**Product**
A large electric drone with six rotors and a stabilised zoom camera, for survey and inspection of roofs, masts, bridges and power lines.

**Who needs it and why**
- Survey and inspection crews of one or two people, who drive to a site, rig, fly and drive on.
- We build it as a specialist maker and sell through dealers. They repair with hand tools, and damaged flying parts must be easy to exchange.
- 100 aircraft a year. A premium product: reliability and finish count for more than price, but tooling must pay at this volume.

**Flight**
- 12.7 kg ready to fly, with battery and camera.
- Hover for 39 minutes without payload, on about 1,450 W.
- A further 3 kg of customer equipment under the belly, held by M4 screws.
- 44.4 V battery, to suit the dealers' chargers.

**Size and handling**
- At most 2.4 m across the turning blades, and 550 mm high.
- Packed, no piece larger than a 1,200 x 800 mm pallet and 550 mm high.
- Rigging and battery change by hand, without tools; ready to fly in 10 minutes.

**Camera**
- Looks from level to straight down, and pans at least 135 degrees to each side.
- Steady picture at full zoom.
- At least 80 mm clear of the ground in every camera position.

**Use and environment**
- Outdoors, including light rain.
- Survives a level touchdown at 1.2 m/s with full payload.
- Keeps its heading beside large steel structures, where a compass is unreliable.

The designer's answer:

## What the brief loads

With payload the target is 15.7 kg. My sum of the pieces comes to 13.8 kg plus 0.4 kg of wire, so I size for 14.2 kg empty and 17.2 kg loaded, or 169 N.

- **Thrust:** six rotors at 54 N give 324 N, 1.9 times the loaded weight.
- **Energy:** 1,450 W for 0.65 h is 943 Wh. A 44.4 V, 26 Ah pack holds 1,154 Wh and leaves 18% in reserve.
- **Landing:** at 1.2 m/s, on legs that spring about 20 mm, each of four legs sees about 405 N.

## Layout

Rotors sit 750 mm from the centre with 660 mm propellers. The span is 2 x (750 + 330) = 2,160 mm, and neighbouring blade tips pass 90 mm apart.

| Choice | Taken | Alternative | Why it loses |
|---|---|---|---|
| Packing | arms unplug 282 mm from the centre | arms fold down | the pod's far side is 519 mm from the joint, which is only 364 mm above ground |
| Structure | aluminium frame, bought carbon tubes, plastic fairings | load-bearing carbon shell | lighter, but we have no laminating shop; this choice costs mass |
| Landing gear | fixed legs | retracting legs | a clear side view, but actuators add mass and put hinges in the landing load path |
| Camera | under the nose | under the middle | takes the payload's place |

## Frame and arms

Two 2 mm plates, 62 mm apart, hold six arm blocks and six shear webs. At full thrust a side arm brings 54 N x 640 mm = 35 N m to its block, or about 540 N in each plate. The 38 x 1 root tube sees 33 MPa there.

The 34 x 0.8 arm tube sees 54 x 442 / 677 mm³ = 35 MPa. Stiffness matters more. The tubes are carbon, with half the fibres along and half at 45 degrees, which stays within about a quarter of aluminium's stiffness in bending and in twist. I estimate the first arm modes at 14 to 27 Hz, below the 39 Hz of a 2,350 rpm hover.

## A joint made by hand

A 32 mm spigot enters a socket, and an M42 x 1.5 collar draws its flange home in six turns. The joint moment is 54 N x 468 mm = 25 N m, or about 1 kN at each end of the close fit. A key pin points up or down by the rotor's hand, so an arm of the wrong hand enters only upside down. The pin finds its slot before the contacts mate. The seal enters last.

## Rotors

The 87 mm outrunners drive the propellers directly. Full thrust takes 2.3 N m, which is the motor's peak. Loaded hover needs 169 / 6 = 28.2 N each, so 2.3 x 28.2 / 54 = 1.20 N m against 1.2 N m lasting. That leaves no reserve until more mass comes off.

## Landing on springs

Each leg is a 16 x 2 tube bent to a 275 mm quarter circle. At the clamp the stress is 405 N x 288 mm / 275 mm³ = 424 MPa; 7075-T6 yields at 503. Left and right legs meet in a sleeve, so their moments cancel there instead of bending the frame.

## Keeping the picture still

Three equal direct-drive motors turn yaw, roll and pitch through ±150, ±85 and ±90 degrees. If everything below the yaw motor, 0.45 kg, sits 10 mm off its axis, it needs at most 0.044 N m, and that only with the axis tipped level. Roll and pitch carry less. Each motor gives 0.12 N m lasting. The roll motor's bearings work hardest: 0.36 kg hangs about 65 mm beyond two 688 bearings 9 mm apart, so each sees 25 to 30 N.

Twelve silicone dampers of 0.6 N/mm under some 0.55 kg give about 18 Hz, less than half the rotor frequency. Four cups catch the gimbal before the dampers pull out.

## Pieces and processes

| Pieces | Material | Process, and what it asks |
|---|---|---|
| Upper and lower shell | ASA | vacuum forming: draft, 1.5 mm, openings routed |
| Cover, tees, antenna heads, camera case, gimbal shroud, seam strips | PA12 | powder printing: no tools at 100 to 400 a year |
| Pod halves | PA6-GF30 | moulding, with a tool shared by 600 of each a year: draft, 1.6 mm walls |
| Frame plates, webs, pod floors, damper plates | 6061-T6 | laser cutting: flat parts |
| Battery tray, yaw bridge, yaw arm, yoke | 5052-H32 | laser cutting and bending |
| Sockets, spigots, collars | 6061-T6 | turning, hard anodised against wear |
| Arm blocks | 6061-T6 | one extrusion, sawn |
| Arm, root and skid tubes | carbon fibre | bought roll-wrapped, sawn, drilled in jigs; mating aluminium is anodised against corrosion |
| Legs, leg sleeves | 7075-T6 | bent; turned |

Motors, speed controllers, propellers, battery, connectors, avionics and the camera block are bought.

## Cables

The main lead is 6 AWG, for 78 A lasting and 150 A peak. A board under the battery feeds six fused outlets. Two looms per arm, joined at the coupling, carry power and throttle. Gimbal wires pass through the hollow motor shafts, so they twist instead of dragging. Video runs in coaxial cable along the deck.

## Assembly and service

1. Board, seam strips and leg sleeves go into the lower shell.
2. The frame is built on the bench with its arm roots, and lowered in.
3. Legs, rails, webs and the deck with its avionics follow.
4. The gimbal is built downward from its posts, and each motor's plug is sealed with a bead of silicone that peels off for repairs; then the tray goes in.
5. The roof is bedded on sealant.
6. Finished arms plug in; battery, cover and propellers come last.

An arm changes by hand, a propeller with a hex key for its four screws. The pack comes out after two latches, a plug and two straps. The avionics sit behind the hatch, so reaching them means cutting the roof's sealant with a blade.

## Check against the brief

| Target | Verdict |
|---|---|
| Span 2.4 m, height 550 mm | met: 2.16 m, 497 mm |
| Pallet 1,200 x 800 mm | met: the body is 1,046 x 716 mm, an arm with its propeller turned across 562 x 660 mm |
| 12.7 kg | missed: about 14.2 kg, to be weighed |
| 39 min on 1,450 W | missed: power grows with mass^1.5 to about 1,710 W, so 33 min |
| 3 kg payload on M4 | threads met: four in each of two rails, about 35 N a thread at touchdown; but a load deeper than 46 mm must stay behind the damper plates, and one deeper than 60 mm behind the camera's sweep; lasting hover missed: it takes the motors' whole lasting torque and leaves no reserve |
| 44.4 V | met: 12 cells of 3.7 V |
| No tools, 10 minutes | no tools: met, collars, latches, straps and main plug all work by hand; time to be tested |
| Pan 135 degrees, level to straight down | travel met: 150 and 90; legs and skids cross part of the view |
| Camera 80 mm clear | met: it sweeps within 60 mm of an axis 160 mm up, leaving 100 mm |
| Steady picture | to be tested |
| Light rain | to be tested; couplings and cover are sealed, the gimbal motors are bought splash-proof and their plugs are sealed with silicone, but the camera case's cover still needs a seal |
| Touchdown 1.2 m/s | to be tested: 424 MPa against 503, if all four legs share the load alike |
| Heading beside steel | two satellite antennas 188 mm apart; to be tested |
| Premium price, 100 a year | not costed; piece prices and the payback of the forming and moulding tools have to be worked out |

Weak spots:

- **Mass:** carbon brings the straight tubes from about 0.87 kg in aluminium to 0.52 kg; the bent legs stay aluminium. The aircraft is still 1.5 kg too heavy. The two frame plates weigh 0.46 kg, and screws, webs and leads leave little room for more windows. Sheet of 1.5 mm would save 0.1 kg, but all that sits on the plates has to be moved to suit, and the thinner plates proved in drop tests. The battery must lose the other 1.4 kg at the same 1,154 Wh; a 3.9 kg pack that gives 150 A is still to be found. With 1.5 kg off, the 39 minutes are restored and loaded hover falls to 2.3 x 25.7 / 54 = 1.09 N m, to be measured against the 1.2 lasting.
- **One-skid landing:** at 1.2 m/s two legs alone would see about 600 N each and bend. The aircraft could tip with its blades turning, so the flight controller's landing mode has to be set to sink at 0.5 m/s, where two legs see about 313 N each, or 328 MPa. The manual must ask for that mode at every landing. Drop tests on one skid have to confirm the speed, and a faster landing by hand can still bend the legs. That hazard stays open until the controller limits the sink near the ground in every mode, or the legs are made stronger.
- **Resonance:** I estimate the motor's rocking on its pod at 64 to 110 Hz, which spans the blade frequency of 78 to 92 Hz. The first aircraft needs a tap test before it flies; if the two meet, the pod's roof and the motor seat must be stiffened and tapped again, or a pod may crack in the air.
- **View:** panned about 100 degrees, the camera sees a front leg at level; looking sideways, the skids enter the picture about 24 degrees below level. We have to ask the buyer whether crews can turn the aircraft instead; if not, the legs must retract.

The model that follows doesn't have these yet:

- **Needed for release:** thinner frame plates, a 3.9 kg battery of the same energy, a seal under the camera case's cover, and either a sink limit near the ground in every flight mode or stronger legs.
- **Needed for release only if the tap test asks for it:** a stiffer pod roof and motor seat.
- **Needed for release only if crews can't turn the aircraft instead:** retracting legs.

design.py (build123d, millimetres) builds the pieces and their assembly, and ends with product, the parts list, where each made piece names the folder of its shop programs. Its other words: bodies: what moves as one, the first standing still; joins: how the copies of a body hold; joints: a tree, each at 0 in the pose drawn; holds_by: the pair that keeps a setting, or hand, or load; stops: copies that meet at the end of a range; order: each copy with the way it comes from, and how far; show: about six seconds of the product at work; bends: pressed aside as the other moves; carries: the load of its use; yearly: how many are made in a year; spec: the ratings, loads, sizes and flows of such a product; drives: what moves each axis; tools: tool points with their payload; balances: it walks, flies, swims or balances; harnesses: wires and cables with their ends, holds and runs, cut to length. Part 1 of 4:

FILE: design.py
"""Hexacopter with plug-in arms, fixed skids and a three-axis gimbal camera. The nose points to -y."""
import functools
import math

from build123d import *


UP = (Align.CENTER, Align.CENTER, Align.MIN)
DOWN = (Align.CENTER, Align.CENTER, Align.MAX)
CUT = Mode.SUBTRACT
FLIP = Rot(180, 0, 0)
BOND = 0.3  # glue gap on a diameter
LEAD_IN = 0.5
CLEAR = {2: 2.4, 2.2: 2.6, 2.5: 2.9, 3: 3.4, 4: 4.5}  # clearance holes by thread size
PILOT_HOLE = 1.7  # for thread-forming screws of 2.2
PIVOT_HOLE, CROSS_HOLE = 3.2, 2.6  # close on screws of M3 and M2.5

# Rotors
ARM_Z, ROTOR_R, FULL_THRUST = 364, 750, 54  # thrust in newtons
ARM_ANGLES = (0, 60, 120, 180, 240, 300)  # the first, third and fifth turn anticlockwise
BLADE_ANGLES = (86, 149, 27, 94, 149, 34)

BELLY_Z, WALL, PRINT_WALL, COVER_WALL, DRAFT = 305, 1.5, 2, 1.6, 3
FLOOR_Z = BELLY_Z + WALL
WIDEST = (ARM_Z, 126, -237, 225)  # z, half width, nose, tail
WATERLINES = {
    -1: [(BELLY_Z, 84, -188, 178), (311, 101, -204, 195), (321, 113, -216, 208), (335, 121, -226, 218), (350, 124.5, -234, 223), WIDEST],
    1: [WIDEST, (380, 125, -233, 224), (396, 124, -222, 223), (412, 122, -203, 221), (430, 120, -177, 218), (448, 117, -149, 214), (466, 114, -120, 209)]}
NOSE_FULLNESS, TAIL_FULLNESS = 4.2, 5.5
ROOF = [  # y, height of the shoulder, rise of the crown
    (-250, 378, 2), (-190, 398, 2), (-131, 411, 2), (-70, 424, 9), (-10, 434, 14), (50, 440, 17), (110, 442, 16),
    (170, 438, 14), (235, 425, 11)]
CROWN = [(0, 1), (30, 0.92), (60, 0.62), (90, 0.27), (115, 0.02), (140, -0.3)]  # x, share of the rise
SHOULDER_R, SEAT_EDGE_R, SEAT_FOOT_R, STUB_BLEND = 6, 2.5, 1, 10
PLINTH, PLINTH_Y, PLINTH_W, PLINTH_FLANK = [(0, 2), (22, 2), (42, 2), (51, 1.6), (57, -0.8)], 175.5, 16, (5.2, 3)  # x, height; flank: run, fall
STUB_END, STUB_CAP, SEALANT = 264, 5, 0.18  # the formed cap beyond the end is routed off; bed of sealant between the shells and at the sockets
SIDE_STUB = [(41, 104), (35.5, 124), (32.5, 142), (29.5, 172), (25.5, 215), (21, STUB_END)]  # radius, distance from the centre
CORNER_STUB = [(41, 168), (39, 188), (32, 209), (26, 222), (23, 235), (21.5, 250), (21, STUB_END)]
SEAM_Y, COVER_END, SEAM_GAP, SLAB_Z = -131, 160, 1.2, (380, 470)
COVER_RIM, SEAT_DEPTH, GASKET_T, GASKET_SQUEEZE = 7, 8, 3, 1
GROOVE = [(78, -121, 1), (83, -92, 5), (90, -50, 7), (97, -8, 7), (102, 24, 6), (105, 46, 1)]  # x, y, half width
GROOVE_DEPTH = 0.45  # of its half width

# Arm: its first modes, 14 to 27 Hz, lie well under the rotors' 39 to 46 Hz in hover
JOINT_R = 282  # where the spigot's flange meets the socket
COLLAR_D, COLLAR_FROM, COLLAR_STEP, COLLAR_TO, COLLAR_NECK_D = 52, -11, 4, 7, 47
SLEEVE_D, SLEEVE_L = 37, 26
TUBE_D, TUBE_WALL, TUBE_L = 34, 0.8, 312
NECK_X = JOINT_R + SLEEVE_L + TUBE_L - ROTOR_R
POD_TOP, POD_BOTTOM, POD_SLOPE, NECK_BLEND = 51, -21, 13, 10
POD_SIDE = [(49.5, -37), (50.5, -10), (50, 14), (47.5, 40)]  # radius, height above the arm's axis
POD_RIM = [(46.5, 42), (44, POD_TOP)]
NECK = [(NECK_X, 17, 17), (-108, 17.5, 17.5), (-86, 18.5, 18.5), (-66, 21, 20), (-51, 26, 23), (-38, 33, 27), (-26, 39, 30)]  # x, half width, half height

# Motor and propeller
MOTOR_D, MOTOR_H, BELL_FROM, BELL_TO = 87, 28, 6, 22
HUB_D, HUB_H, PILOT_D, PROP_CIRCLE = 34, 10, 10, 20
CAP_D, CAP_H, CAP_BORE, CAP_VENT_D, CAP_SINK_D, CAP_SINK = 31, 7, 8, 2.5, 6, 3
BLADE = [  # radius, chord, leading edge ahead of the axis, pitch angle, thickness, camber
    (11, 25, 12.5, 0, 9, 0), (22, 28, 14, 3, 8.5, 0), (36, 33, 17, 12, 7.5, 0.5), (52, 44, 22, 19, 6.5, 1.5),
    (74, 57, 27, 20, 5.5, 2.5), (102, 63, 28, 18, 5, 3), (135, 60, 27, 15, 4.5, 3), (175, 54, 24, 12, 4, 2.5),
    (215, 47, 21, 10, 3.5, 2), (255, 39, 17, 8, 3, 1.5), (290, 31, 13, 7, 2.5, 1), (316, 24, 9, 6, 2, 0.8),
    (330, 13, -1, 6, 1.2, 0.4)]
AEROFOIL = [(1, 0.1), (0.8, 0.5), (0.55, 0.86), (0.3, 1), (0.12, 0.8), (0.03, 0.44)]  # share of chord, share of thickness

SKID_X, SKID_Z, SKID_D, SKID_WALL = 348, 7.5, 12, 1
SKID_FRONT, SKID_SPLIT, SKID_REAR = -476, -166, 570
LEG_D, LEG_WALL, LEG_R, LEG_TOP_Z, LEG_TOP_Y, LEG_FOOT_Y = 16, 2, 275, 317, 101, 130
LEG_LEAN = math.degrees(math.atan2(LEG_FOOT_Y - LEG_TOP_Y, LEG_TOP_Z - SKID_Z))
LEG_RISE = math.hypot(LEG_FOOT_Y - LEG_TOP_Y, LEG_TOP_Z - SKID_Z)
LEG_START, LEG_GRIP = 9, 72.5  # its foot above the skid's axis; its straight upper end, which reaches the middle of the belly
TEE_L, TEE_H, TEE_D = 56, 27, 20
JOINER_L, JOINER_D, JOINER_TENON, PLUG_L, PLUG_TENON = 10, 12.5, 20, 4, 10

# Antennas
STALK_X, STALK_Y, STALK_Z, STALK_LEAN = 94, 183, 441, 14
STALK_D, STALK_L = 10, 38
STALK_SIDE = [(12, 0), (12, 9), (14, 11), (14, 17), (11.5, 27), (STALK_D, 28), (STALK_D, STALK_L)]  # diameter, height: foot, barrel and neck
HEAD_W, HEAD_CORNER, HEAD_HALF_H, HEAD_EDGE, HEAD_Y, HEAD_Z = 54, 13, 8, 5, 196, 489

# Gimbal
YAW_Y, YAW_Z, PITCH_Y, ROLL_Z = -168, 235, -195, 160
SHROUD = [(80, 74, 289, BELLY_Z), (88, 88, 268, 289), (80, 76, 252.5, 268)]  # width, length, from z, to z
DAMPER_PLATE_T, DAMPER_GAP, LOBE_X, LOBE_Y, LOBE_R, DAMPER_CIRCLE = 2, 8, 50, 42, 12.5, 13
GIMBAL_MOTOR_D, GIMBAL_MOTOR_L = 36, 25
STRAP_T, YAW_ARM_W, YAW_ARM_BEND, YOKE_W, YOKE_BEND, EYE_D, IDLER_EYE_D = 4, 14, 25, 16, 24, 32, 20
YOKE_HALF, YOKE_DEPTH = 49, 56
CASE_LEFT, CASE_RIGHT, CASE_L, CASE_H, CASE_COVER_T = -21, 30, 76, 54, 4
LENS_X, HOOD_D, HOOD_L = 6, 44, 15

# Frame: two plates with a ring of six arm blocks and six webs between them carry arms, legs, battery and gimbal
FRAME_T, FRAME_Z, FRAME_GAP = 2, 2 * LEG_TOP_Z - FLOOR_Z, 62
FRAME_TOP = FRAME_Z + FRAME_T
DECK_Z = FRAME_TOP + FRAME_GAP
DECK_TOP = DECK_Z + FRAME_T
FRAME_PLAN = [(42, -202), (84, -168), (107, -152), (112, -90), (112, 90), (108, 152), (78, 170), (54, 152)]
DECK_PLAN = [(82, -168), (110, -152), (119, -90), (119, 110), (108, 156), (86, 211)]
FRAME_WELL, LEAD_WAY, DECK_WELL, DECK_NOTCH = (128, 164), (52, -153, 128), (154, -138, 126), (84, 0, 156)  # width, length or from y, to y
NOSE_WINDOW = (48, -192, -162)
SIDE_WEB, END_WEB, WEB_T, WEB_BAR, WEB_TAB = (81, 68, 90), (0, 147, 112), 1.5, 7, 10  # x, y, length
WINDOW_CORNER, PLATE_CORNER = 8, 5
ROOT_D, ROOT_WALL, SIDE_ROOT_R, CORNER_ROOT_R, ROOT_LOCK_AT, ROOT_PORT = 38, 1, 78, 152, 24, (14, 16)  # port for the loom: place, diameter
ARM_BLOCK_D, ARM_BLOCK_L, ARM_BLOCK_LEG, ARM_BLOCK_SCREWS, ARM_BLOCK_TAP = 43, 32, 6, (24, 20), (7, 8.5)
LOOM_HOLE, LOOM_TIE, TIE_HOLE, TIE_SPAN = (94, 34, 20), (102, 84), 4, 9  # x, y, diameter
LEAD_SLOT, LEAD_POST_X, DECK_POST_L = (28, 15), 100, 60
LEAD_NOTCH_X = LEAD_POST_X + 2  # the deck's edge stands back behind the post that holds the main lead
TRAY_T, TRAY_W, TRAY_EAR_W, TRAY_NOTCH_Y = 1.5, 144, 118, 66
TRAY_WINDOW, TRAY_WINDOW_PITCH, TRAY_STOP = 52, 62, (38, 18, 16)  # stops at both ends of the pack: x, width, height
PAD_SIZE = (140, FRAME_WELL[1], 4)
BATTERY_SIZE, BATTERY_Y, BATTERY_PLAY = (146, 212, 80), 14, 0.5
BATTERY_Z = FRAME_TOP + TRAY_T + PAD_SIZE[2]
BATTERY_NOSE, BATTERY_SOCKET = (28, 40, 22), (-22, 84, 91)
BATTERY_PLUG, BATTERY_PLUG_IN, PLUG_GRIP = (36, 16, 24), 10, 0.05
TIE_DOWN_Y, TIE_DOWN_W, TIE_DOWN_SLOT = (-56, 66), 20, (26, 4)
CLAMP_X, CLAMP_L, CLAMP_W, CLAMP_GAP, CLAMP_BOLT, CLAMP_SCREW, CLAMP_CORNER, CLAMP_BORE = 60, 24, 33, 1, 12, 7, 1, 16.05
CLAMP_H = LEG_TOP_Z - FLOOR_Z
LEG_SLEEVE_D, LEG_SLEEVE_L, LEG_SLEEVE_BORE = 20, 2 * CLAMP_X - CLAMP_L - 1, 16.1
RAIL_SIZE, RAIL_T, RAIL_PITCH, RAIL_THREADS = (140, 14, 4), 5, 30, 4
UNIT_Y, UNIT_X, UNIT_SCREWS = 187, 63, 28
CONTROLLER_SIZE, CONTROLLER_MOUNTS, MOUNT_D, MOUNT_H = (52, 44, 15), (40, 32), 8, 6
UNIT_SIZE = (44, 44, 12)

# Fittings of shells and cover
CHIN, CHIN_EDGE, DRAIN_Y, BELLY_HOLE = (88, 76, 14), 0.8, 135, 8.3
LEG_PORT, LEG_SEAL_W, LEG_SEAL_Z, LEG_SEAL_BORE = (99, 34, 18), 25, 315.5, 13  # port: x, length, width
LEG_SEAL = [(74, FLOOR_Z), (86, FLOOR_Z), (93.5, 308), (95.5, 310), (99.5, 312), (105.5, 316), (111, 321), (115.5, FRAME_Z),
            (119, 334), (112, 334), (112, FRAME_Z), (74, FRAME_Z)]
SEAM_STRIP_H, SEAM_STRIP_T, SEAM_STRIP_GAP, SEAM_STRIP_LEAN = 12, 1.7, 0.15, (0.7, 1.1, 0.6)  # lean of its edges at flank, nose and tail
HATCH_W, HATCH_FROM, HATCH_TO, HATCH_CORNER = 204, -115, 148, 16
PEG_D, PEG_PLAY, PEG_REACH, PEG_Y, PEG_X = 6, 0.3, 5, (-70, 120), 70
TONGUE_SIZE, TONGUE_Y, TONGUE_Z, TONGUE_SCREWS, TONGUE_OFFSET, TONGUE_T = (64, 17, 4), -107, 407, 48, -3.5, 2
LATCH_X, LATCH_Y, LATCH_Z, LATCH_W, LATCH_REACH, LATCH_T = 36, 171, DECK_TOP + DECK_POST_L + WALL, 12, 18, 0.8
LATCH_SHOULDER, LATCH_THREAD_L, LATCH_HEAD, LATCH_HOLE = (4, 3), 4, (7, 1.5), 4.3
LATCH_WASHER = (4.3, 9, 0.5)  # DIN 137 B4: bore, outside, thickness
KEEPER_FROM, KEEPER_W, KEEPER_STOP, KEEPER_DEPTH = 14, 7, (3, 2), 6  # from the latch's pivot; stop: thickness, height
KEEPER_RAMP = [(6.2, 0), (7, 0.5), (8, 0.5), (16, -3.5)]  # outward from the shut latch's middle, height: detent, then lead-in
LATCH_PAD, STALK_PAD = (10, 3, 8), (18, 4, 6)  # diameter, flare, depth
AERIAL_AT, AERIAL_SIZE, BUTTON_AT, BUTTON_L = (40, 163), (40, 12, 1), (0, 162), 14
PILOT_CAMERA_AT, PILOT_CAMERA_DIP, PILOT_LENS_D, PILOT_LENS_L = (0, -223.5, 331), 34, 14, 4
BOARD_T, POWER_BOARD_T, BOARD_POST_L, POWER_BOARD_HOLE = 1.6, 2, 6, 3.7
POWER_BOARD_Z, POWER_BOARD, INLET_TAB = FLOOR_Z + BOARD_POST_L, (80, -80, 81), (95, 32)  # width, from y, to y; the tab's reach and width
POWER_BOARD_HOLES = [*[(x, y) for x in (-34, 34) for y in (-60, 43)], (-34, 75), (66, 65)]
OUTLET_Y, SIGNAL_OFFSET, INLET_AT, INLET_PITCH, INLET_D = (0, 30, 30, 0, -30, -30), -15, (88, 65), 14, 5.4
AVIONICS_PLUGS, NOSE_PLUGS, SIGNAL_PLUG_Y = (-20, -4.5, 9.5, 19.5), (2, -14), 74  # x of the upright sockets at the board's ends

# Arm coupling and pod
COUPLING_THREAD, COUPLING_PITCH, COUPLING_THREAD_L = 42, 1.5, 13  # M42 x 1.5
SOCKET_D, SOCKET_FROM, SOCKET_BORE, SOCKET_DEPTH, SOCKET_WEB = ROOT_D - 2 * ROOT_WALL - BOND, -50, 32, 37.5, 5
SOCKET_SCREW_AT = -SOCKET_DEPTH - SOCKET_WEB / 2
SPIGOT_D, SPIGOT_L, FLANGE_D, FLANGE_T = 31.96, 35, 40, 3
TENON_D, TENON_L, TENON_BORE, TENON_BORE_FROM = TUBE_D - 2 * TUBE_WALL - BOND, 40, 30, 37
SLEEVE_RECESS = (32, 2, 23)  # diameter, from, to
CROSS_SCREW_AT = 8
KEY_D, KEY_HOLE, KEY_L, KEY_AT, KEY_FROM, KEY_SLOT_W, KEY_SLOT_TO, KEY_FLARE = 3, 2.98, 6, -8, 13.3, 3.1, -9, (7, 5)  # flare: width, length
SEAL_BORE, SEAL_BORE_FROM, SEAL_NOSE_D = 31, -26.5, 30.9  # the seal enters last, after key and contacts
SEAL_AT, SEAL_CORD, SEAL_GROOVE_D, SEAL_GROOVE_W = -30.5, 1.5, 28.4, 2
BRAKE_AT, BRAKE_GROOVE_D = 5, 34.65  # a greased O-ring under the collar's lip, squeezed by an eighth, keeps it from shaking loose
CONNECTOR_SEAT, CONNECTOR_L, CONNECTOR_RIM, CONTACT_PITCH, CONTACT_L = 26.5, 12, 30, 4.5, 7
CONNECTOR_FLOAT, CONNECTOR_KEY_L, CONNECTOR_NOTCH, CONNECTOR_KEYWAY = 0.6, 2, 2.2, (3.6, 15.4)  # play of the receptacle on its diameter; keyway: width, reach
CONTACTS = (4, 1.5, 1.5, 3.5)  # plus, throttle, signal ground, minus: plus does not enter minus
COLLAR_RELIEF_D, COLLAR_RELIEF_FROM, COLLAR_PLAY = 42.6, -2, 0.3
POD_WALL, POD_TENON_WALL, POD_ROOF, POD_DRAFT = 1.6, 2.5, 3, 0.6
NECK_SCREW_AT, NECK_SCREW_SPREAD, NECK_SCREW_D, NECK_HOLE, NECK_PILOT, NECK_RIB = 20, 30, 2.9, 3, 2.3, (11, 5, 1)
SEAT_SIZE, SEAT_T, SEAT_BORE, MOTOR_CIRCLE, ROOF_VENT_D, ROOF_VENT_X = (40, 64, 5), 2, 20, 36, 14, 28
MOTOR_SPACER, MOTOR_SPACER_CORNER, MOTOR_SPACER_T = [(19, -18), (14, 0), (19, 18)], 4, POD_ROOF
POD_FLOOR_D, POD_FLOOR_T, POD_LEDGE, POD_LEDGE_T = 94, 1, 3, 2
POD_TAB_T, POD_TAB_W, POD_TAB_L, POD_SCREW_R = 5, 6, 25, 42
POD_SCREW_ANGLES = (18, 45, 135, 225, 315, 342)
DRAIN_AT, DRAIN_D = (-38, 0), 3
ESC_SIZE, ESC_SCREWS = (38, 66, 16), 26

# Inside the rotor motor: 36 slots, 40 magnets, two 6902 bearings
BASE_D, BASE_T, BASE_HUB, BEARING_TUBE_D = 85, 4, (44, 8), 34
MOTOR_BEARING, MOTOR_BEARING_Z = (15, 28, 7), (3, 14)
SLOTS, POLES, SPOKES, CORE_Z, CORE_H, CORE_RADII = 36, 40, 8, 9.5, 8, (24, 27, 39)
MAGNET_RADII, MAGNET_Z, MAGNET_H = (39.5, 41.2, 42.5), 8.5, 10

# Antennas
STALK_THREAD, STALK_THREAD_L, STALK_RUN_OUT, STALK_TENON, STALK_BORE, STALK_WASHER = 8, 11, 2.5, (8, 6), 4.5, (8.4, 16, 1.6)
HEAD_WALL, PATCH_SIZE, PATCH_Z = 1.5, (35, 35, 6), -1

# Gimbal
POST_GRID, POST_L, POST_AF, POST_HOLE, LEAD_HOLE = (64, 54), round(FRAME_Z - SHROUD[-1][2]), 5.5, 7.4, (23, 13)
UPPER_PLATE_Z = SHROUD[-1][2] - DAMPER_PLATE_T
LOWER_PLATE_Z = UPPER_PLATE_Z - DAMPER_GAP - DAMPER_PLATE_T
DAMPER_BODY, DAMPER_ARM_W, UPPER_WINDOW = (82, 76, 10), 16, (54, 62, 5)
DAMPER_BALL, DAMPER_WALL, DAMPER_NECK, DAMPER_LIP, DAMPER_BORE = 10.8, 0.6, 5, (7, 1.5), 3
CATCH_D, CATCH_BORE, CATCH_FLANGE_D, CATCH_T, CATCH_HOLE, CATCH_DROP = 8, 6.2, 15, 1.5, 12, 2.5
CATCH_L = DAMPER_GAP + DAMPER_PLATE_T + CATCH_DROP
BRIDGE_W, BRIDGE_T, BRIDGE_HALF, BRIDGE_FOOT, BRIDGE_BEND, BRIDGE_SCREWS = 28, 3, 21, 40, 3, (68, 16)
BRIDGE_H = YAW_Z + GIMBAL_MOTOR_L - LOWER_PLATE_Z - DAMPER_PLATE_T
GIMBAL_BOLTS, WIRE_BORE, WIRE_HOLE, STATOR_L, MOTOR_SOCKET_Z = 22, 6, 10, 12, 4.5
GIMBAL_BEARING, GIMBAL_BEARING_Z, IDLER_BEARING = (8, 16, 5), (4, 13), (3, 10, 4)  # 688; 623
GIMBAL_RANGES, STOP_R, STOP_D, STOP_LUG_W, STOP_H, OVERTRAVEL = (150, 85, 90), 15.8, 2.4, 2, 3, 1
IDLER_SEAT = 9.99  # reamed N7
BUSH_BORE, BUSH_FLANGE = 7.5, (13, 0.6)
GIMBAL_BOARD, GIMBAL_BOARD_HOLES, GIMBAL_BOARD_Z = (52, 32), (44, 24), 286
CASE_WALL, CASE_CORNER, CASE_SCREWS = 2, 4, (68, 46)
BLOCK_SIZE, BLOCK_SCREWS = (34, 68, 46), 36
YAW_ARM_Y = PITCH_Y + YOKE_DEPTH + STRAP_T + GIMBAL_MOTOR_L  # where the roll motor seats
PITCH_FACE_X = GIMBAL_MOTOR_L - YOKE_HALF
SPACER_D, SPACER_NOSE, SPACER_L = 9, (5, 1), YOKE_HALF - CASE_RIGHT - CASE_COVER_T
HOOD_SPIGOT, HOOD_BORE, GLASS = 38, 34, (40, 2, 11)  # glass: diameter, thickness, place


# ---------------------------------------------------------------- sketches and skins

def half_section(*points):
    """The outline (radius, z) of a round piece, to be revolved about Z."""
    with BuildSketch(Plane.XZ) as section:
        with BuildLine():
            Polyline(*points, close=True)
        make_face()
    return section.sketch


def plan_point(angle, z, half, nose, tail):
    """A point of the fuselage's plan at one height: a full oval, squarer at the tail."""
    c, s = math.cos(math.radians(angle)), math.sin(math.radians(angle))
    length, n = (tail, TAIL_FULLNESS) if s > 0 else (-nose, NOSE_FULLNESS)
    reach = (abs(c) ** n + abs(s) ** n) ** (-1 / n)
    return Vector(half * c * reach, length * s * reach, z)


def waterline(*row):
    return Face(Wire([Edge.make_spline([plan_point(22.5 + 9 * k, *row) for k in range(40)], periodic=True, parameters=list(range(41)))]))


@functools.cache
def tub(half, wall=0):
    """Flanks, nose and tail of the upper (1) or lower (-1) shell, or the room behind their wall."""
    plans, rows = [], WATERLINES[half]
    for k, row in enumerate(rows):
        low, high = rows[max(k - 1, 0)], rows[min(k + 1, len(rows) - 1)]
        steep = [math.hypot(1, (high[i] - low[i]) / (high[0] - low[0])) for i in (1, 2, 3)]
        plans.append(waterline(row[0], *(size - math.copysign(wall * s, size) for size, s in zip(row[1:], steep))))
    with BuildPart() as body:
        loft(plans)
    return body.part


@functools.cache
def under_roof(depth=0):
    """All that lies more than depth below the crowned roof."""
    if depth:
        return Pos(0, 0, -depth) * under_roof()
    across = [(-x, share) for x, share in CROWN[:0:-1]] + CROWN
    with BuildPart() as body:
        for y, shoulder, rise in ROOF:
            with BuildSketch(Plane.XZ.offset(-y)):
                with BuildLine():
                    top = Spline(*[(x, shoulder + rise * share) for x, share in across])
                    Polyline(top @ 1, (across[-1][0], BELLY_Z - 20), (across[0][0], BELLY_Z - 20), top @ 0)
                make_face()
        loft()
    return body.part


def roof_at(x, y):
    """The point of the roof above (x, y), and its normal."""
    return max(under_roof().find_intersection_points(Axis((x, y, 0), (0, 0, 1))), key=lambda hit: hit[0].Z)


def along_arm(angle, r):
    """A frame on an arm's axis, r from the centre: z points outward and y up."""
    return Rot(0, 0, angle) * Plane((r, 0, ARM_Z), x_dir=(0, 1, 0), z_dir=(1, 0, 0)).location


def stub(rows):
    """A flared arm root about Z."""
    with BuildPart() as root:
        with BuildSketch(Plane.YZ):
            with BuildLine():
                Spline(*[(-r, z) for r, z in rows])
                Polyline((-rows[-1][0], rows[-1][1]), (0, rows[-1][1] + STUB_CAP), (0, rows[0][1]), (-rows[0][0], rows[0][1]))
            make_face()
        revolve(axis=Axis.Z)
    return root.part


@functools.cache
def canopy(inset=0):
    """The upper shell's skin, with its roof and rounded shoulder, or the room inside it."""
    with BuildPart() as skin:
        add(tub(1, inset))
        add(under_roof(inset), mode=Mode.INTERSECT)
        fillet([e for e in skin.edges() if e.bounding_box().min.Z > ARM_Z + 5], SHOULDER_R - inset)
    return skin.part


def root_edges(body):
    """Where a turned skin runs into a lofted one."""
    turned, lofted = (body.faces().filter_by(kind).edges() for kind in (GeomType.REVOLUTION, GeomType.BSPLINE))
    return [edge for edge in turned if edge in lofted]


def pod_skin(wall=0):
    """The cup and its flared neck, or the room inside them."""
    side, rim = ([(r - wall, z) for r, z in rows] for rows in (POD_SIDE, POD_RIM))
    with BuildPart() as skin:
        with BuildSketch(Plane.XZ):
            with BuildLine():
                Spline(*side)
                Polyline(side[-1], *rim, (0, POD_TOP), (0, side[0][1]), side[0])
            make_face()
        revolve(axis=Axis.Z)
        for x, wide, high in NECK:
            with BuildSketch(Plane.YZ.offset(x)):
                Ellipse(wide - wall, high - wall)
        loft()
        fillet(root_edges(skin.part), NECK_BLEND + wall)
    return skin.part


def blade_section(hand, radius, chord, lead, pitch, thick, camber):
    """A cambered aerofoil with a blunt trailing edge; hand 1 leads toward +y."""
    rise, run = math.sin(math.radians(pitch)), math.cos(math.radians(pitch))
    points = []
    for share, full in [*AEROFOIL, (0, 0), *[(s, -f) for s, f in AEROFOIL[::-1]]]:
        u, v = lead - share * chord, 4 * camber * share * (1 - share) + full * thick / 2
        points.append(Vector(radius, hand * (u * run - v * rise), HUB_H / 2 + u * rise + v * run))
    return Face(Wire([Edge.make_spline(points, parameters=list(range(len(points)))), Edge.make_line(points[-1], points[0])]))


def mirrored(points):
    return [*points, *[(-x, z) for x, z in points[::-1]]]


def outline(plane, points):
    with BuildSketch(plane) as shape:
        with BuildLine():
            Polyline(*points, close=True)
        make_face()
    return shape.sketch


def lean(height):
    """What a drafted face gives way over that height."""
    return height * math.tan(math.radians(DRAFT))


def slab(y_from, y_to):
    """All of the fuselage between two stations at the roof; its ends spread upward by their draft."""
    ends = [(y + way * lean(z - roof_at(0, y)[0].Z), z) for y, way, heights in ((y_from, -1, SLAB_Z[::-1]), (y_to, 1, SLAB_Z)) for z in heights]
    with BuildPart() as part:
        extrude(outline(Plane.YZ, ends), WIDEST[1] + 6, both=True)
    return part.part


def span(wide, y_from, y_to, corner):
    """A rounded rectangle on the centre line."""
    with BuildSketch() as shape:
        with Locations((0, (y_from + y_to) / 2)):
            RectangleRounded(wide, y_to - y_from, corner)
    return shape.sketch


def root_r(angle):
    return CORNER_ROOT_R if angle % 180 else SIDE_ROOT_R


def bolt_circle(diameter):
    return PolarLocations(diameter / 2, 4, 45)


STALKS = [Pos(side * STALK_X, STALK_Y, STALK_Z) * Rot(-STALK_LEAN, 0, 0) for side in (1, -1)]
PILOT_CAMERA = Pos(PILOT_CAMERA_AT) * Rot(90 + PILOT_CAMERA_DIP, 0, 0)
BUTTON = Pos(*BUTTON_AT, BELLY_Z) * Rot(180, 0, 0)
POD_FLOOR = Pos(0, 0, POD_BOTTOM) * Rot(0, -POD_SLOPE, 0)
POD_SCREWS = [Rot(0, 0, angle) * Pos(POD_SCREW_R, 0, 0) for angle in POD_SCREW_ANGLES]
NECK_SCREWS = [Pos(NECK_X - NECK_SCREW_AT, 0, 0) * Rot(180 + side * NECK_SCREW_SPREAD, 0, 0) * Pos(0, 0, TUBE_D / 2) for side in (1, -1)]
NECK_HOLES = [Pos(0, 0, TUBE_L - NECK_X) * Rot(0, -90, 0) * Rot(-90, 0, 0) * screw for screw in NECK_SCREWS]  # the same on the tube
LATCHES = [Pos(side * LATCH_X, LATCH_Y, LATCH_Z) for side in (1, -1)]
FEET = [(side, end) for side in (1, -1) for end in (-1, 1)]
CLAMP_BOLTS = [(side * CLAMP_X, end * (LEG_TOP_Y - CLAMP_BOLT)) for side, end in FEET]
TRAY_SCREWS, RAIL_BOLTS, CLAMP_SCREWS = ([(side * (CLAMP_X + off), end * (LEG_TOP_Y + CLAMP_BOLT)) for side, end in FEET] for off in (-CLAMP_SCREW, 0, CLAMP_SCREW))
GIMBAL_POSTS = [(side * POST_GRID[0] / 2, YAW_Y + end * POST_GRID[1] / 2) for side, end in FEET]
ROOTS = [along_arm(angle, root_r(angle)) for angle in ARM_ANGLES]
SIDE_WEBS = [Pos(side * SIDE_WEB[0], end * SIDE_WEB[1]) * Rot(0, 0, 90) for side, end in FEET]
END_WEBS = [Pos(END_WEB[0], end * END_WEB[1]) for end in (-1, 1)]
ARM_BLOCK_HOLES = [(side * ARM_BLOCK_SCREWS[0] / 2, (ARM_BLOCK_L + end * ARM_BLOCK_SCREWS[1]) / 2) for side, end in FEET]
FRAME_SCREWS = [tuple((root * Pos(x, 0, z)).position)[:2] for root in ROOTS for x, z in ARM_BLOCK_HOLES]
BELLY_HOLES = [  # a place on the skin with z inward, and the diameter
    *[(Pos(x, y, BELLY_Z), d) for places, d in (([*POWER_BOARD_HOLES, (0, DRAIN_Y)], CLEAR[3]), (RAIL_BOLTS, 5.5), ([*GIMBAL_POSTS, BUTTON_AT], BELLY_HOLE),
                                                ([(0, YAW_Y + LEAD_HOLE[0])], LEAD_HOLE[1])) for x, y in places],
    (PILOT_CAMERA * FLIP, PILOT_LENS_D + BOND)]
ROOF_HOLES = [*[(latch * FLIP, LATCH_HOLE) for latch in LATCHES], *[(stalk * FLIP, BELLY_HOLE) for stalk in STALKS]]
DAMPERS = [(sx * (LOBE_X + DAMPER_CIRCLE / 2 * math.cos(math.radians(a))), sy * (LOBE_Y + DAMPER_CIRCLE / 2 * math.sin(math.radians(a))))
           for sx in (1, -1) for sy in (1, -1) for a in (40, 160, 280)]


# ---------------------------------------------------------------- fuselage

def hatch(margin=0):
    with BuildPart() as opening:
        with BuildSketch(Plane.XY.offset(396)):
            add(span(HATCH_W + 2 * margin, HATCH_FROM - margin, HATCH_TO + margin, HATCH_CORNER + margin))
        extrude(amount=70)
    return opening.part


def stubs(wall=0):
    """The six arm roots as they are formed, each closed by a cap just beyond its end."""
    shapes = [[(r - wall, z + (2 - wall) * (z == STUB_END)) for r, z in rows] for rows in (SIDE_STUB, CORNER_STUB)]
    return [along_arm(angle, 0) * stub(shapes[bool(angle % 180)]) for angle in ARM_ANGLES]


def trimmings(holes):
    """What is cut from a formed shell: the caps of the stubs, and its holes."""
    caps = [along_arm(angle, STUB_END - SEALANT) * Solid.make_sphere(COLLAR_D / 2, angle1=0) for angle in ARM_ANGLES]
    return [*caps, *[place * Pos(0, 0, -WALL) * Solid.make_cylinder(d / 2, 3.5 * WALL) for place, d in holes]]


def parting(body, z=ARM_Z):
    """The level face on which a half body ends."""
    return next(face for face in body.faces().filter_by(GeomType.PLANE) if abs(face.center().Z - z) < SEALANT)


def hollowed(outer, room, z=ARM_Z):
    """A shell of two skins, joined by their rim at that height."""
    rims = [parting(outer, z), parting(room, z)]
    skins = [face for body, rim in zip((outer, room), rims) for face in body.faces() if not face.is_same(rim)]
    return Solid(Shell([*skins, rims[0] - rims[1]]))


@functools.cache
def lower_body(wall=0):
    """The lower shell's outside, or its inside, which is the forming tool."""
    with BuildPart() as body:
        add([tub(-1, wall), *stubs(wall)])
        with BuildPart() as chin:  # a flat for the gimbal's shroud
            with BuildSketch(Plane((0, YAW_Y, BELLY_Z))):
                RectangleRounded(CHIN[0] - 2 * wall, CHIN[1] - 2 * wall, WINDOW_CORNER - wall)
            extrude(amount=CHIN[2], taper=-DRAFT)
            if not wall:
                chamfer(chin.edges().group_by(Axis.Z)[0], CHIN_EDGE)
        split(bisect_by=Plane.XY.offset(ARM_Z - SEALANT / 2), keep=Keep.BOTTOM)
        fillet(root_edges(body.part), STUB_BLEND + wall)
        if wall:
            split(bisect_by=Plane.XY.offset(BELLY_Z + wall))
    return body.part


def leg_ports():
    with BuildSketch() as ports:
        with GridLocations(2 * LEG_PORT[0], 2 * LEG_TOP_Y, 2, 2):
            SlotOverall(*LEG_PORT[1:])
    return ports.sketch


def make_lower_shell():
    with BuildPart() as shell:
        add(hollowed(lower_body(), lower_body(WALL)))
        add(trimmings(BELLY_HOLES), mode=CUT)
        extrude(Pos(0, 0, BELLY_Z - 1) * leg_ports(), 32, mode=CUT)
    return shell.part


def sharp_edges(body, above):
    def crease(edge):
        first, second = (face.normal_at(edge @ 0.5) for face in body.faces() if edge in face.edges())
        return first.get_angle(second)

    return [edge for edge in body.edges() if min((edge @ 0).Z, (edge @ 1).Z) > above and crease(edge) > 30]


def plinth(wall):
    """The low plate across the roof behind the cover."""
    top = PLINTH_W / 2 - wall / 4
    with BuildPart() as plate:
        for x, high in [*[(-x, high) for x, high in PLINTH[:0:-1]], *PLINTH]:
            with BuildSketch(Plane(roof_at(x, PLINTH_Y)[0], x_dir=roof_at(0, PLINTH_Y)[1].cross(Vector(1, 0, 0)), z_dir=(1, 0, 0))), Locations((0, high - wall)):
                Polygon(*mirrored([(top + PLINTH_FLANK[0], -PLINTH_FLANK[1]), (top, 0)]), align=None)
        loft()
    return plate.part


@functools.cache
def upper_body(wall=0):
    """The upper shell's outside, with the cover's seat, the plinth behind it and the pads for latches and antennas, or its inside."""
    pads = [place * Pos(0, 0, -wall) * FLIP * Solid.make_cone((d - wall) / 2, (d - wall) / 2 + flare, depth)
            for places, (d, flare, depth) in ((LATCHES, LATCH_PAD), (STALKS, STALK_PAD)) for place in places]
    with BuildPart() as body:
        add(canopy(wall))
        with BuildPart(mode=CUT) as seat:
            add(slab(SEAM_Y - wall, COVER_END + wall))
            add(under_roof(SEAT_DEPTH + wall), mode=CUT)
            fillet([e for e in seat.edges() if e.geom_type != GeomType.LINE and abs(e.center().X) < 1], SEAT_FOOT_R + wall)
        fillet(sharp_edges(body.part, ARM_Z + 5), SEAT_EDGE_R - wall)
        add([*stubs(wall), *pads, plinth(wall)])
        split(bisect_by=Plane.XY.offset(ARM_Z + SEALANT / 2))
        fillet(root_edges(body.part), STUB_BLEND + wall)
    return body.part


def make_upper_shell():
    with BuildPart() as shell:
        add(hollowed(upper_body(), upper_body(WALL)))
        add([hatch(), *trimmings(ROOF_HOLES)], mode=CUT)
    return shell.part


def seam_strip(start, stop):
    """A lap behind the shells' seam, between two angles of the plan. Its edges lean inward and lead the upper shell on."""
    sections = []
    for level in (-1, 0, 1):
        sides = []
        for inset in (WALL + SEAM_STRIP_GAP, WALL + SEAM_STRIP_GAP + SEAM_STRIP_T):
            sizes = [size - math.copysign(inset + abs(level) * give, size) for size, give in zip(WIDEST[1:], SEAM_STRIP_LEAN)]
            sides.append(Edge.make_spline([plan_point(start + (stop - start) * k / 6, level * SEAM_STRIP_H / 2, *sizes) for k in range(7)]))
        sections.append(Face(Wire([sides[0], Edge.make_line(sides[0] @ 1, sides[1] @ 1), sides[1], Edge.make_line(sides[1] @ 0, sides[0] @ 0)])))
    with BuildPart() as strip:
        loft(sections, ruled=True)
    return strip.part


def make_nose_strip():
    return seam_strip(-118, -62)


def make_front_strip():
    return seam_strip(-27, -12)


def make_rear_strip():
    return seam_strip(12, 28)


def make_tail_strip():
    return seam_strip(62, 118)


def make_leg_seal():  # closed-cell foam, squeezed over the leg's port between shell and frame
    with BuildPart() as seal:
        extrude(outline(Plane.XY, LEG_SEAL), LEG_SEAL_W)
        with Locations(Pos(LEG_PORT[0], LEG_SEAL_Z, LEG_SEAL_W / 2) * Rot(0, 90, 0)):
            Cylinder(LEG_SEAL_BORE / 2, 2 * LEG_PORT[1], mode=CUT)
    return seal.part


def groove(side, wall=0):
    """The spindle that sinks one of the cover's two grooves."""
    with BuildPart() as spindle:
        for x, y, half in GROOVE:
            point, normal = roof_at(side * x, y)
            with BuildSketch(Plane(point + Vector(0, 0, 0.6), x_dir=(normal.Z, 0, -normal.X), z_dir=(0, 1, 0))):
                Ellipse(half + wall, GROOVE_DEPTH * half + wall)
        loft()
    return spindle.part


def keeper(side):
    """The latch's seat on the cover: a stop, the flat that it rests on, a detent and a lead-in ramp."""
    stop, back = -LATCH_W / 2, -LATCH_W / 2 - KEEPER_STOP[0]
    points = [(back, -KEEPER_DEPTH), (back, KEEPER_STOP[1]), (stop, KEEPER_STOP[1]), (stop, 0), *KEEPER_RAMP, (KEEPER_RAMP[-1][0], -KEEPER_DEPTH)]
    with BuildPart() as seat:
        extrude(outline(Plane.XZ.offset(KEEPER_FROM - LATCH_Y), [(side * (LATCH_X + x), LATCH_Z + z) for x, z in points]), KEEPER_W, dir=(0, -1, 0))
    return seat.part


def make_cover():
    front, rear, peg_inset = SEAM_Y + SEAM_GAP, COVER_END - SEAM_GAP, PEG_D / 2 + PEG_PLAY
    pegs = mirrored([*[(HATCH_W / 2 - peg_inset, y) for y in PEG_Y], (PEG_X, HATCH_TO - peg_inset)])
    with BuildPart() as outer:
        add(canopy())
        add(slab(front, rear), mode=Mode.INTERSECT)
        add([groove(1), groove(-1)], mode=CUT)
        add([keeper(1), keeper(-1)])
    with BuildPart() as room:
        add(canopy(COVER_WALL))
        add(slab(front + COVER_WALL, rear - COVER_WALL), mode=Mode.INTERSECT)
        add([groove(1, COVER_WALL + 0.5), groove(-1, COVER_WALL + 0.5)], mode=CUT)
        with BuildPart(mode=CUT):  # the rib that presses the gasket, pegs that locate in the hatch, and the tongue's bosses
            add(hatch(4.2))
            add([hatch(2.6), under_roof(SEAT_DEPTH - GASKET_T + GASKET_SQUEEZE)], mode=CUT)
            with Locations(*[roof_at(x, y)[0] - Vector(0, 0, SEAT_DEPTH + WALL + PEG_REACH / 2) for x, y in pegs]):
                Cylinder(PEG_D / 2, 2 * SEAT_DEPTH, align=UP)
                Cone(PEG_D / 4, PEG_D / 2, PEG_REACH / 2, align=DOWN)
            with Locations((0, TONGUE_Y, TONGUE_Z)), GridLocations(TONGUE_SCREWS, 0, 2, 1):
                Cylinder(PEG_D / 2, 2 * SEAT_DEPTH, align=UP)
                Cylinder(PILOT_HOLE / 2, 8, align=UP, mode=CUT)
    with BuildPart() as cover:
        add(hollowed(outer.part, room.part, SLAB_Z[0]))
        with BuildPart(mode=CUT):  # all under the rim
            add(under_roof(COVER_RIM))
            add(hatch(1), mode=CUT)
    return cover.part


def make_cover_tongue():  # it hooks under the front ledge of the hatch
    with BuildPart() as tongue:
        with BuildSketch():
            with Locations((0, TONGUE_OFFSET)):
                RectangleRounded(*TONGUE_SIZE)
            with GridLocations(TONGUE_SCREWS, 0, 2, 1):
                Circle(CLEAR[2.2] / 2, mode=CUT)
        extrude(amount=TONGUE_T)
    return tongue.part


def make_cover_gasket():  # at its free height, of which the cover's rib takes a third
    with BuildPart() as gasket:
        add(hatch(6.5))
        add(hatch(0.5), mode=CUT)
        add(under_roof(SEAT_DEPTH - GASKET_T), mode=Mode.INTERSECT)
        add(under_roof(SEAT_DEPTH), mode=CUT)
    return gasket.part


def make_cover_latch():  # a spring leaf, which gives as it passes the detent
    with BuildPart() as latch:
        with BuildSketch():
            with Locations((0, -LATCH_REACH / 2)):
                SlotCenterToCenter(LATCH_REACH, LATCH_W, rotation=90)
            Circle(LATCH_HOLE / 2, mode=CUT)
        extrude(amount=LATCH_T)
    return latch.part


# ---------------------------------------------------------------- frame

def round_holes(*groups):
    """Each group is a list of places and their diameter."""
    with BuildSketch() as holes:
        for places, diameter in groups:
            with Locations(*places):
                Circle(diameter / 2)
    return holes.sketch


def web_slots():
    with BuildSketch() as slots:
        for places, (_, _, length) in ((SIDE_WEBS, SIDE_WEB), (END_WEBS, END_WEB)):
            with Locations(*places), GridLocations(length - WEB_TAB, 0, 2, 1):
                Rectangle(WEB_TAB + BOND, WEB_T + BOND)
    return slots.sketch


def web(length):
    """Two triangles that keep the frame's plates from shearing. Its four tabs are bonded into them, and leads pass over its middle."""
    half, top = length / 2, FRAME_GAP + FRAME_T
    with BuildPart() as brace:
        with BuildSketch():
            Polygon(*mirrored([(half - WEB_TAB, 0), (half - WEB_TAB, -FRAME_T), (half, -FRAME_T), (half, top), (half - WEB_TAB, top),
                               (half - WEB_TAB, FRAME_GAP), (half - WEB_TAB - FRAME_T, FRAME_GAP), (WEB_BAR / 4, WEB_BAR)]), align=None)
            with BuildSketch(mode=CUT) as windows:
                Polygon((1.5 * WEB_BAR, WEB_BAR), (half - WEB_BAR, WEB_BAR), (half - WEB_BAR, FRAME_GAP - WEB_BAR), align=None)
                fillet(windows.vertices(), 3)
                mirror(about=Plane.YZ)
        extrude(amount=WEB_T)
    return brace.part


def make_side_web():
    return web(SIDE_WEB[2])


def make_end_web():
    return web(END_WEB[2])


def make_frame_plate():
    ties = [(side * LOOM_TIE[0] + off / 2, end * LOOM_TIE[1]) for side, end in FEET for off in (-TIE_SPAN, TIE_SPAN)]
    with BuildPart() as plate:
        with BuildSketch() as plan:
            Polygon(*mirrored(FRAME_PLAN), align=None)
            Rectangle(*FRAME_WELL, mode=CUT)
            with Locations((0, LEAD_WAY[1])):
                Rectangle(LEAD_WAY[0], LEAD_WAY[2] - LEAD_WAY[1], align=(Align.CENTER, Align.MIN), mode=CUT)
            fillet(plan.vertices(), WINDOW_CORNER)
            add([span(*NOSE_WINDOW, WINDOW_CORNER), web_slots()], mode=CUT)
            with Locations(*mirrored([((BATTERY_SIZE[0] + TIE_DOWN_SLOT[1]) / 2, y) for y in TIE_DOWN_Y])):
                SlotOverall(*TIE_DOWN_SLOT, rotation=90, mode=CUT)
            with Locations(INLET_AT):
                SlotOverall(*LEAD_SLOT, rotation=90, mode=CUT)
            add(round_holes(([*FRAME_SCREWS, *GIMBAL_POSTS, (LEAD_POST_X, INLET_AT[1])], CLEAR[3]), ([*CLAMP_BOLTS, *CLAMP_SCREWS, *TRAY_SCREWS], CLEAR[4]), (ties, TIE_HOLE),
                            (mirrored([(SIDE_ROOT_R + ROOT_PORT[0], 0)]), ROOT_PORT[1]),
                            ([(side * LOOM_HOLE[0], end * LOOM_HOLE[1]) for side, end in FEET], LOOM_HOLE[2])), mode=CUT)
        extrude(amount=FRAME_T)
    return plate.part


def make_deck():  # the frame's upper plate; its tail carries the avionics and spreads the radio's heat
    with BuildPart() as deck:
        with BuildSketch() as plan:
            Polygon(*mirrored(DECK_PLAN), align=None)
            fillet(plan.vertices(), PLATE_CORNER)
            add([span(*DECK_WELL, WINDOW_CORNER), span(*DECK_NOTCH, WINDOW_CORNER), web_slots()], mode=CUT)
            with Locations((LEAD_NOTCH_X, INLET_AT[1])):
                RectangleRounded(2 * LEAD_SLOT[0], LEAD_SLOT[0], WINDOW_CORNER, align=(Align.MAX, Align.CENTER), mode=CUT)
            add(round_holes(([*FRAME_SCREWS, *mirrored([(LATCH_X, LATCH_Y)])], CLEAR[3])), mode=CUT)
            for grid in (CONTROLLER_MOUNTS, (2 * UNIT_X, UNIT_SCREWS)):
                with Locations((0, UNIT_Y)), GridLocations(*grid, 2, 2):
                    Circle(CLEAR[3] / 2, mode=CUT)
        extrude(amount=FRAME_T)
    return deck.part


def arm_block_section():
    with BuildSketch() as section:
        Circle(ARM_BLOCK_D / 2)
        with Locations((0, FRAME_TOP - ARM_Z)), GridLocations(ARM_BLOCK_SCREWS[0], 0, 2, 1):
            RectangleRounded(ARM_BLOCK_LEG, FRAME_GAP, LEAD_IN, align=(Align.CENTER, Align.MIN))
        fillet([v for v in section.vertices() if 1 < abs(v.Y) < ARM_BLOCK_D / 2], 1)
        Circle((ROOT_D + BOND) / 2, mode=CUT)
    return section.sketch


def make_arm_block():  # a length of extrusion round the root tube, with legs to both plates
    with BuildPart() as block:
        extrude(arm_block_section(), ARM_BLOCK_L)
        for z, turn in ((DECK_Z, 90), (FRAME_TOP, -90)):
            with Locations(*[Pos(x, z - ARM_Z, along) * Rot(turn, 0, 0) for x, along in ARM_BLOCK_HOLES]):
                Cylinder(3 / 2, ARM_BLOCK_TAP[0], align=UP, mode=CUT)
                Cylinder(2.5 / 2, ARM_BLOCK_TAP[1], align=UP, mode=CUT)
        with Locations(Pos(0, 0, ROOT_LOCK_AT) * Rot(0, 90, 0)):
            Cylinder(2.5 / 2, 2 * ROOT_D, mode=CUT)
        with Locations(Pos(0, 0, ROOT_PORT[0]) * Rot(90, 0, 0)):
            Cylinder(ROOT_PORT[1] / 2, ROOT_D, align=UP, mode=CUT)
    return block.part


def root_holes(start):
    """Where the cross screws of block and socket pass a root tube; they clock and retain both."""
    return Pos(0, 0, ROOT_LOCK_AT) * Rot(0, 90, 0), Pos(0, 0, JOINT_R + SOCKET_SCREW_AT - start) * Rot(-90, 0, 0)


def root_tube(start):
    with BuildPart() as root:
        add(tube(ROOT_D, ROOT_WALL, STUB_END - start))
        with Locations(*root_holes(start)):
            Cylinder(CROSS_HOLE / 2, 2 * ROOT_D, mode=CUT)
    return root.part


def make_corner_root_tube():
    return root_tube(CORNER_ROOT_R)


def make_side_root_tube():  # its loom leaves downward, clear of the battery
    with BuildPart() as root:
        add(root_tube(SIDE_ROOT_R))
        with Locations(Pos(0, 0, ROOT_PORT[0]) * Rot(90, 0, 0)):
            Cylinder(ROOT_PORT[1] / 2, ROOT_D, align=UP, mode=CUT)
    return root.part


def tray_plan():
    """The tray's floor, up to where the bends of its four stops begin."""
    stop_x, stop_w, _ = TRAY_STOP
    floor, ear = BATTERY_SIZE[1] / 2 + BATTERY_PLAY - TRAY_T, LEG_TOP_Y + CLAMP_BOLT + 6
    with BuildSketch() as plan:
        RectangleRounded(TRAY_W, FRAME_WELL[1], PLATE_CORNER)
        RectangleRounded(TRAY_EAR_W, 2 * ear, PLATE_CORNER)
        for end, edge in ((1, Align.MIN), (-1, Align.MAX)):
            with Locations((0, end * TRAY_NOTCH_Y)):
                RectangleRounded(2 * stop_x - stop_w, ear, PLATE_CORNER, align=(Align.CENTER, edge), mode=CUT)
            with Locations((0, BATTERY_Y + end * floor)):
                Rectangle(2 * (stop_x + TRAY_T) + stop_w, ear, align=(Align.CENTER, edge), mode=CUT)
            with Locations((0, BATTERY_Y + end * floor)), GridLocations(2 * stop_x + stop_w + TRAY_T, 0, 2, 1):  # bend reliefs
                Rectangle(TRAY_T, 2 * TRAY_T, mode=CUT)
        with GridLocations(TRAY_WINDOW_PITCH, TRAY_WINDOW_PITCH, 2, 2):
            RectangleRounded(TRAY_WINDOW, TRAY_WINDOW, WINDOW_CORNER, mode=CUT)
        add(round_holes((TRAY_SCREWS, CLEAR[4]), (CLAMP_BOLTS, 9)), mode=CUT)
    return plan.sketch

def make_battery_tray():
    stop_x, stop_w, stop_h = TRAY_STOP
    reach = BATTERY_SIZE[1] / 2 + BATTERY_PLAY + TRAY_T / 2
    with BuildPart() as tray:
        extrude(tray_plan(), TRAY_T)
        for side, end in FEET:
            middle = [(BATTERY_Y + end * y, z) for y, z in ((reach - 5, TRAY_T / 2), (reach, TRAY_T / 2), (reach, stop_h))]
            extrude(bent_strip(Plane.YZ.offset(side * stop_x), middle, TRAY_T, TRAY_T), stop_w / 2, both=True)
    return tray.part


def make_battery_pad():
    with BuildPart() as pad:
        with BuildSketch():
            RectangleRounded(*PAD_SIZE[:2], WINDOW_CORNER)
            with GridLocations(0, PAD_SIZE[1], 1, 2):
                RectangleRounded(2 * TRAY_STOP[0] - TRAY_STOP[1], PAD_SIZE[1] - 2 * TRAY_NOTCH_Y, PLATE_CORNER, mode=CUT)
        extrude(amount=PAD_SIZE[2])
    return pad.part


def make_payload_rail():  # bolted under two leg clamps, with four free M4 threads for the load
    with BuildPart() as rail:
        with BuildSketch():
            RectangleRounded(*RAIL_SIZE)
            with GridLocations(2 * CLAMP_X, 0, 2, 1):
                Circle(CLEAR[4] / 2, mode=CUT)
            with GridLocations(RAIL_PITCH, 0, RAIL_THREADS, 1):
                Circle(4 / 2, mode=CUT)
        extrude(amount=RAIL_T)
    return rail.part


def power_board_plan():
    """A rectangle, with a tab that brings the inlet out from under the battery."""
    (wide, front, rear), (reach, tab) = POWER_BOARD, INLET_TAB
    return [(-wide / 2, front), (wide / 2, front), (wide / 2, rear - tab - 3), (wide / 2 + 3, rear - tab), (reach, rear - tab), (reach, rear), (-wide / 2, rear)]


def make_distribution_board():
    with BuildPart() as board:
        with BuildSketch():
            Polygon(*power_board_plan(), align=None)
            add(round_holes((POWER_BOARD_HOLES, POWER_BOARD_HOLE)), mode=CUT)
            with Locations(INLET_AT), GridLocations(0, INLET_PITCH, 1, 2):
                Circle(INLET_D / 2, mode=CUT)
        extrude(amount=POWER_BOARD_T)
    return board.part


# ---------------------------------------------------------------- antennas

def make_antenna_stalk():
    tenon_r, top = STALK_TENON[0] / 2, STALK_L + STALK_TENON[1]
    with BuildPart() as stalk:
        revolve(half_section(
            (STALK_BORE / 2, -STALK_THREAD_L), (STALK_THREAD / 2 - 0.8, -STALK_THREAD_L), (STALK_THREAD / 2, 0.8 - STALK_THREAD_L),
            (STALK_THREAD / 2, 0), *[(d / 2, z) for d, z in STALK_SIDE],
            (tenon_r, STALK_L), (tenon_r, top - LEAD_IN), (tenon_r - LEAD_IN, top), (STALK_BORE / 2, top)), Axis.Z)
    return stalk.part


def head_shell(way):
    """Half of an antenna head, above (1) or below (-1) its seam."""
    with BuildPart() as shell:
        for inset, mode in ((0, Mode.ADD), (HEAD_WALL, CUT)):
            with BuildPart(mode=mode) as body:
                with BuildSketch():
                    RectangleRounded(HEAD_W - 2 * inset, HEAD_W - 2 * inset, HEAD_CORNER - inset)
                extrude(amount=way * (HEAD_HALF_H - inset))
                fillet(body.edges().group_by(Axis.Z)[-1 if way > 0 else 0], HEAD_EDGE - inset)
    return shell.part


def make_antenna_base():
    socket = Pos(0, STALK_Y - HEAD_Y, STALK_Z - HEAD_Z) * Rot(-STALK_LEAN, 0, 0) * Pos(0, 0, STALK_L)
    lip = HEAD_W - 2 * HEAD_WALL - 0.4
    with BuildPart() as base:
        add(head_shell(-1))
        with Locations((0, 0, PATCH_Z)), GridLocations(26, 0, 2, 1):  # ribs under the patch
            Box(3, 30, HEAD_HALF_H + PATCH_Z - 1, align=DOWN)
        for z, size, height in ((-1.5, lip + 1.4, 1.5), (0, lip, 2)):  # lip that centres the cap
            with BuildSketch(Plane.XY.offset(z)):
                RectangleRounded(size, size, HEAD_CORNER - (HEAD_W - size) / 2)
                RectangleRounded(lip - 2.4, lip - 2.4, HEAD_CORNER - 3, mode=CUT)
            extrude(amount=height)
        with Locations(socket):
            Cone(STALK_D / 2 + 0.5, STALK_D / 2 + 3, STALK_TENON[1] + 1.5, align=UP)
            Cylinder((STALK_TENON[0] + BOND) / 2, STALK_TENON[1] + 2, align=UP, mode=CUT)
    return base.part


def make_antenna_cap():
    return head_shell(1)


# ---------------------------------------------------------------- arm

def key_slot():
    """One flank of the key's slot, from its flared mouth inward, as (half width, z)."""
    return [(KEY_FLARE[0] / 2, 0), (KEY_SLOT_W / 2, -KEY_FLARE[1]), (KEY_SLOT_W / 2, KEY_SLOT_TO)]


def make_arm_socket():
    shoulder, web = STUB_END - JOINT_R, -SOCKET_DEPTH - SOCKET_WEB
    with BuildPart() as socket:
        revolve(half_section(
            (SOCKET_BORE / 2, SOCKET_FROM), (SOCKET_D / 2 - LEAD_IN, SOCKET_FROM), (SOCKET_D / 2, SOCKET_FROM + LEAD_IN),
            (SOCKET_D / 2, shoulder), (COUPLING_THREAD / 2, shoulder), (COUPLING_THREAD / 2, -1), (COUPLING_THREAD / 2 - 1, 0),
            (SOCKET_BORE / 2 + LEAD_IN, 0), (SOCKET_BORE / 2, -3 * LEAD_IN), (SOCKET_BORE / 2, SEAL_BORE_FROM),
            (SEAL_BORE / 2, SEAL_BORE_FROM - 3 * LEAD_IN), (SEAL_BORE / 2, -SOCKET_DEPTH),
            (CONNECTOR_SEAT / 2, -SOCKET_DEPTH), (CONNECTOR_SEAT / 2, web), (SOCKET_BORE / 2, web)), Axis.Z)
        with BuildSketch(Plane.XZ):  # slot for the key
            Polygon(*mirrored(key_slot()[::-1]), align=None)
            with Locations((0, KEY_SLOT_TO)):
                Circle(KEY_SLOT_W / 2)
        extrude(amount=-COUPLING_THREAD, mode=CUT)
        with Locations((0, 0, web)):  # keyway for the receptacle
            Box(CONNECTOR_KEYWAY[1], CONNECTOR_KEYWAY[0], SOCKET_WEB, align=(Align.MIN, Align.CENTER, Align.MIN), mode=CUT)
        with Locations(Pos(0, 0, SOCKET_SCREW_AT) * Rot(90, 0, 0)):
            Cylinder(2.5 / 2, ROOT_D, mode=CUT)
    return socket.part


def make_arm_spigot():
    end, seal = SLEEVE_L + TENON_L, (SEAL_AT - SEAL_GROOVE_W / 2, SEAL_AT + SEAL_GROOVE_W / 2)
    brake = (BRAKE_AT - SEAL_GROOVE_W / 2, BRAKE_AT + SEAL_GROOVE_W / 2)
    with BuildPart() as spigot:
        revolve(half_section(
            (CONNECTOR_SEAT / 2, -SPIGOT_L), (SEAL_NOSE_D / 2 - LEAD_IN, -SPIGOT_L), (SEAL_NOSE_D / 2, 3 * LEAD_IN - SPIGOT_L),
            (SEAL_NOSE_D / 2, seal[0]), (SEAL_GROOVE_D / 2, seal[0]), (SEAL_GROOVE_D / 2, seal[1]), (SEAL_NOSE_D / 2, seal[1]),
            (SEAL_NOSE_D / 2, SEAL_BORE_FROM - LEAD_IN), (SPIGOT_D / 2, SEAL_BORE_FROM + LEAD_IN),
            (SPIGOT_D / 2, 0), (FLANGE_D / 2, 0), (FLANGE_D / 2, FLANGE_T), (SLEEVE_D / 2, FLANGE_T),
            (SLEEVE_D / 2, brake[0]), (BRAKE_GROOVE_D / 2, brake[0]), (BRAKE_GROOVE_D / 2, brake[1]), (SLEEVE_D / 2, brake[1]),
            (SLEEVE_D / 2, SLEEVE_L - LEAD_IN), (SLEEVE_D / 2 - LEAD_IN, SLEEVE_L), (TENON_D / 2, SLEEVE_L),
            (TENON_D / 2, end - LEAD_IN), (TENON_D / 2 - LEAD_IN, end), (TENON_BORE / 2, end),
            (TENON_BORE / 2, TENON_BORE_FROM + 2), (CONNECTOR_SEAT / 2, TENON_BORE_FROM)), Axis.Z)
        with Locations((0, 0, SLEEVE_RECESS[1])):
            Cylinder(SLEEVE_RECESS[0] / 2, SLEEVE_RECESS[2] - SLEEVE_RECESS[1], align=UP, mode=CUT)
        with Locations(Pos(0, 0, KEY_AT) * Rot(-90, 0, 0)):
            Cylinder(KEY_HOLE / 2, SPIGOT_D, align=UP, mode=CUT)
        with Locations(Pos(0, 0, SLEEVE_L + CROSS_SCREW_AT) * Rot(0, 90, 0)):
            Cylinder(2.5 / 2, TUBE_D, mode=CUT)
        with BuildSketch(Plane.YZ):  # notch for the plug's key
            with Locations((0, -SPIGOT_L)):
                SlotOverall(2 * CONNECTOR_NOTCH, KEY_SLOT_W, rotation=90)
        extrude(amount=SPIGOT_D, mode=CUT)
    return spigot.part
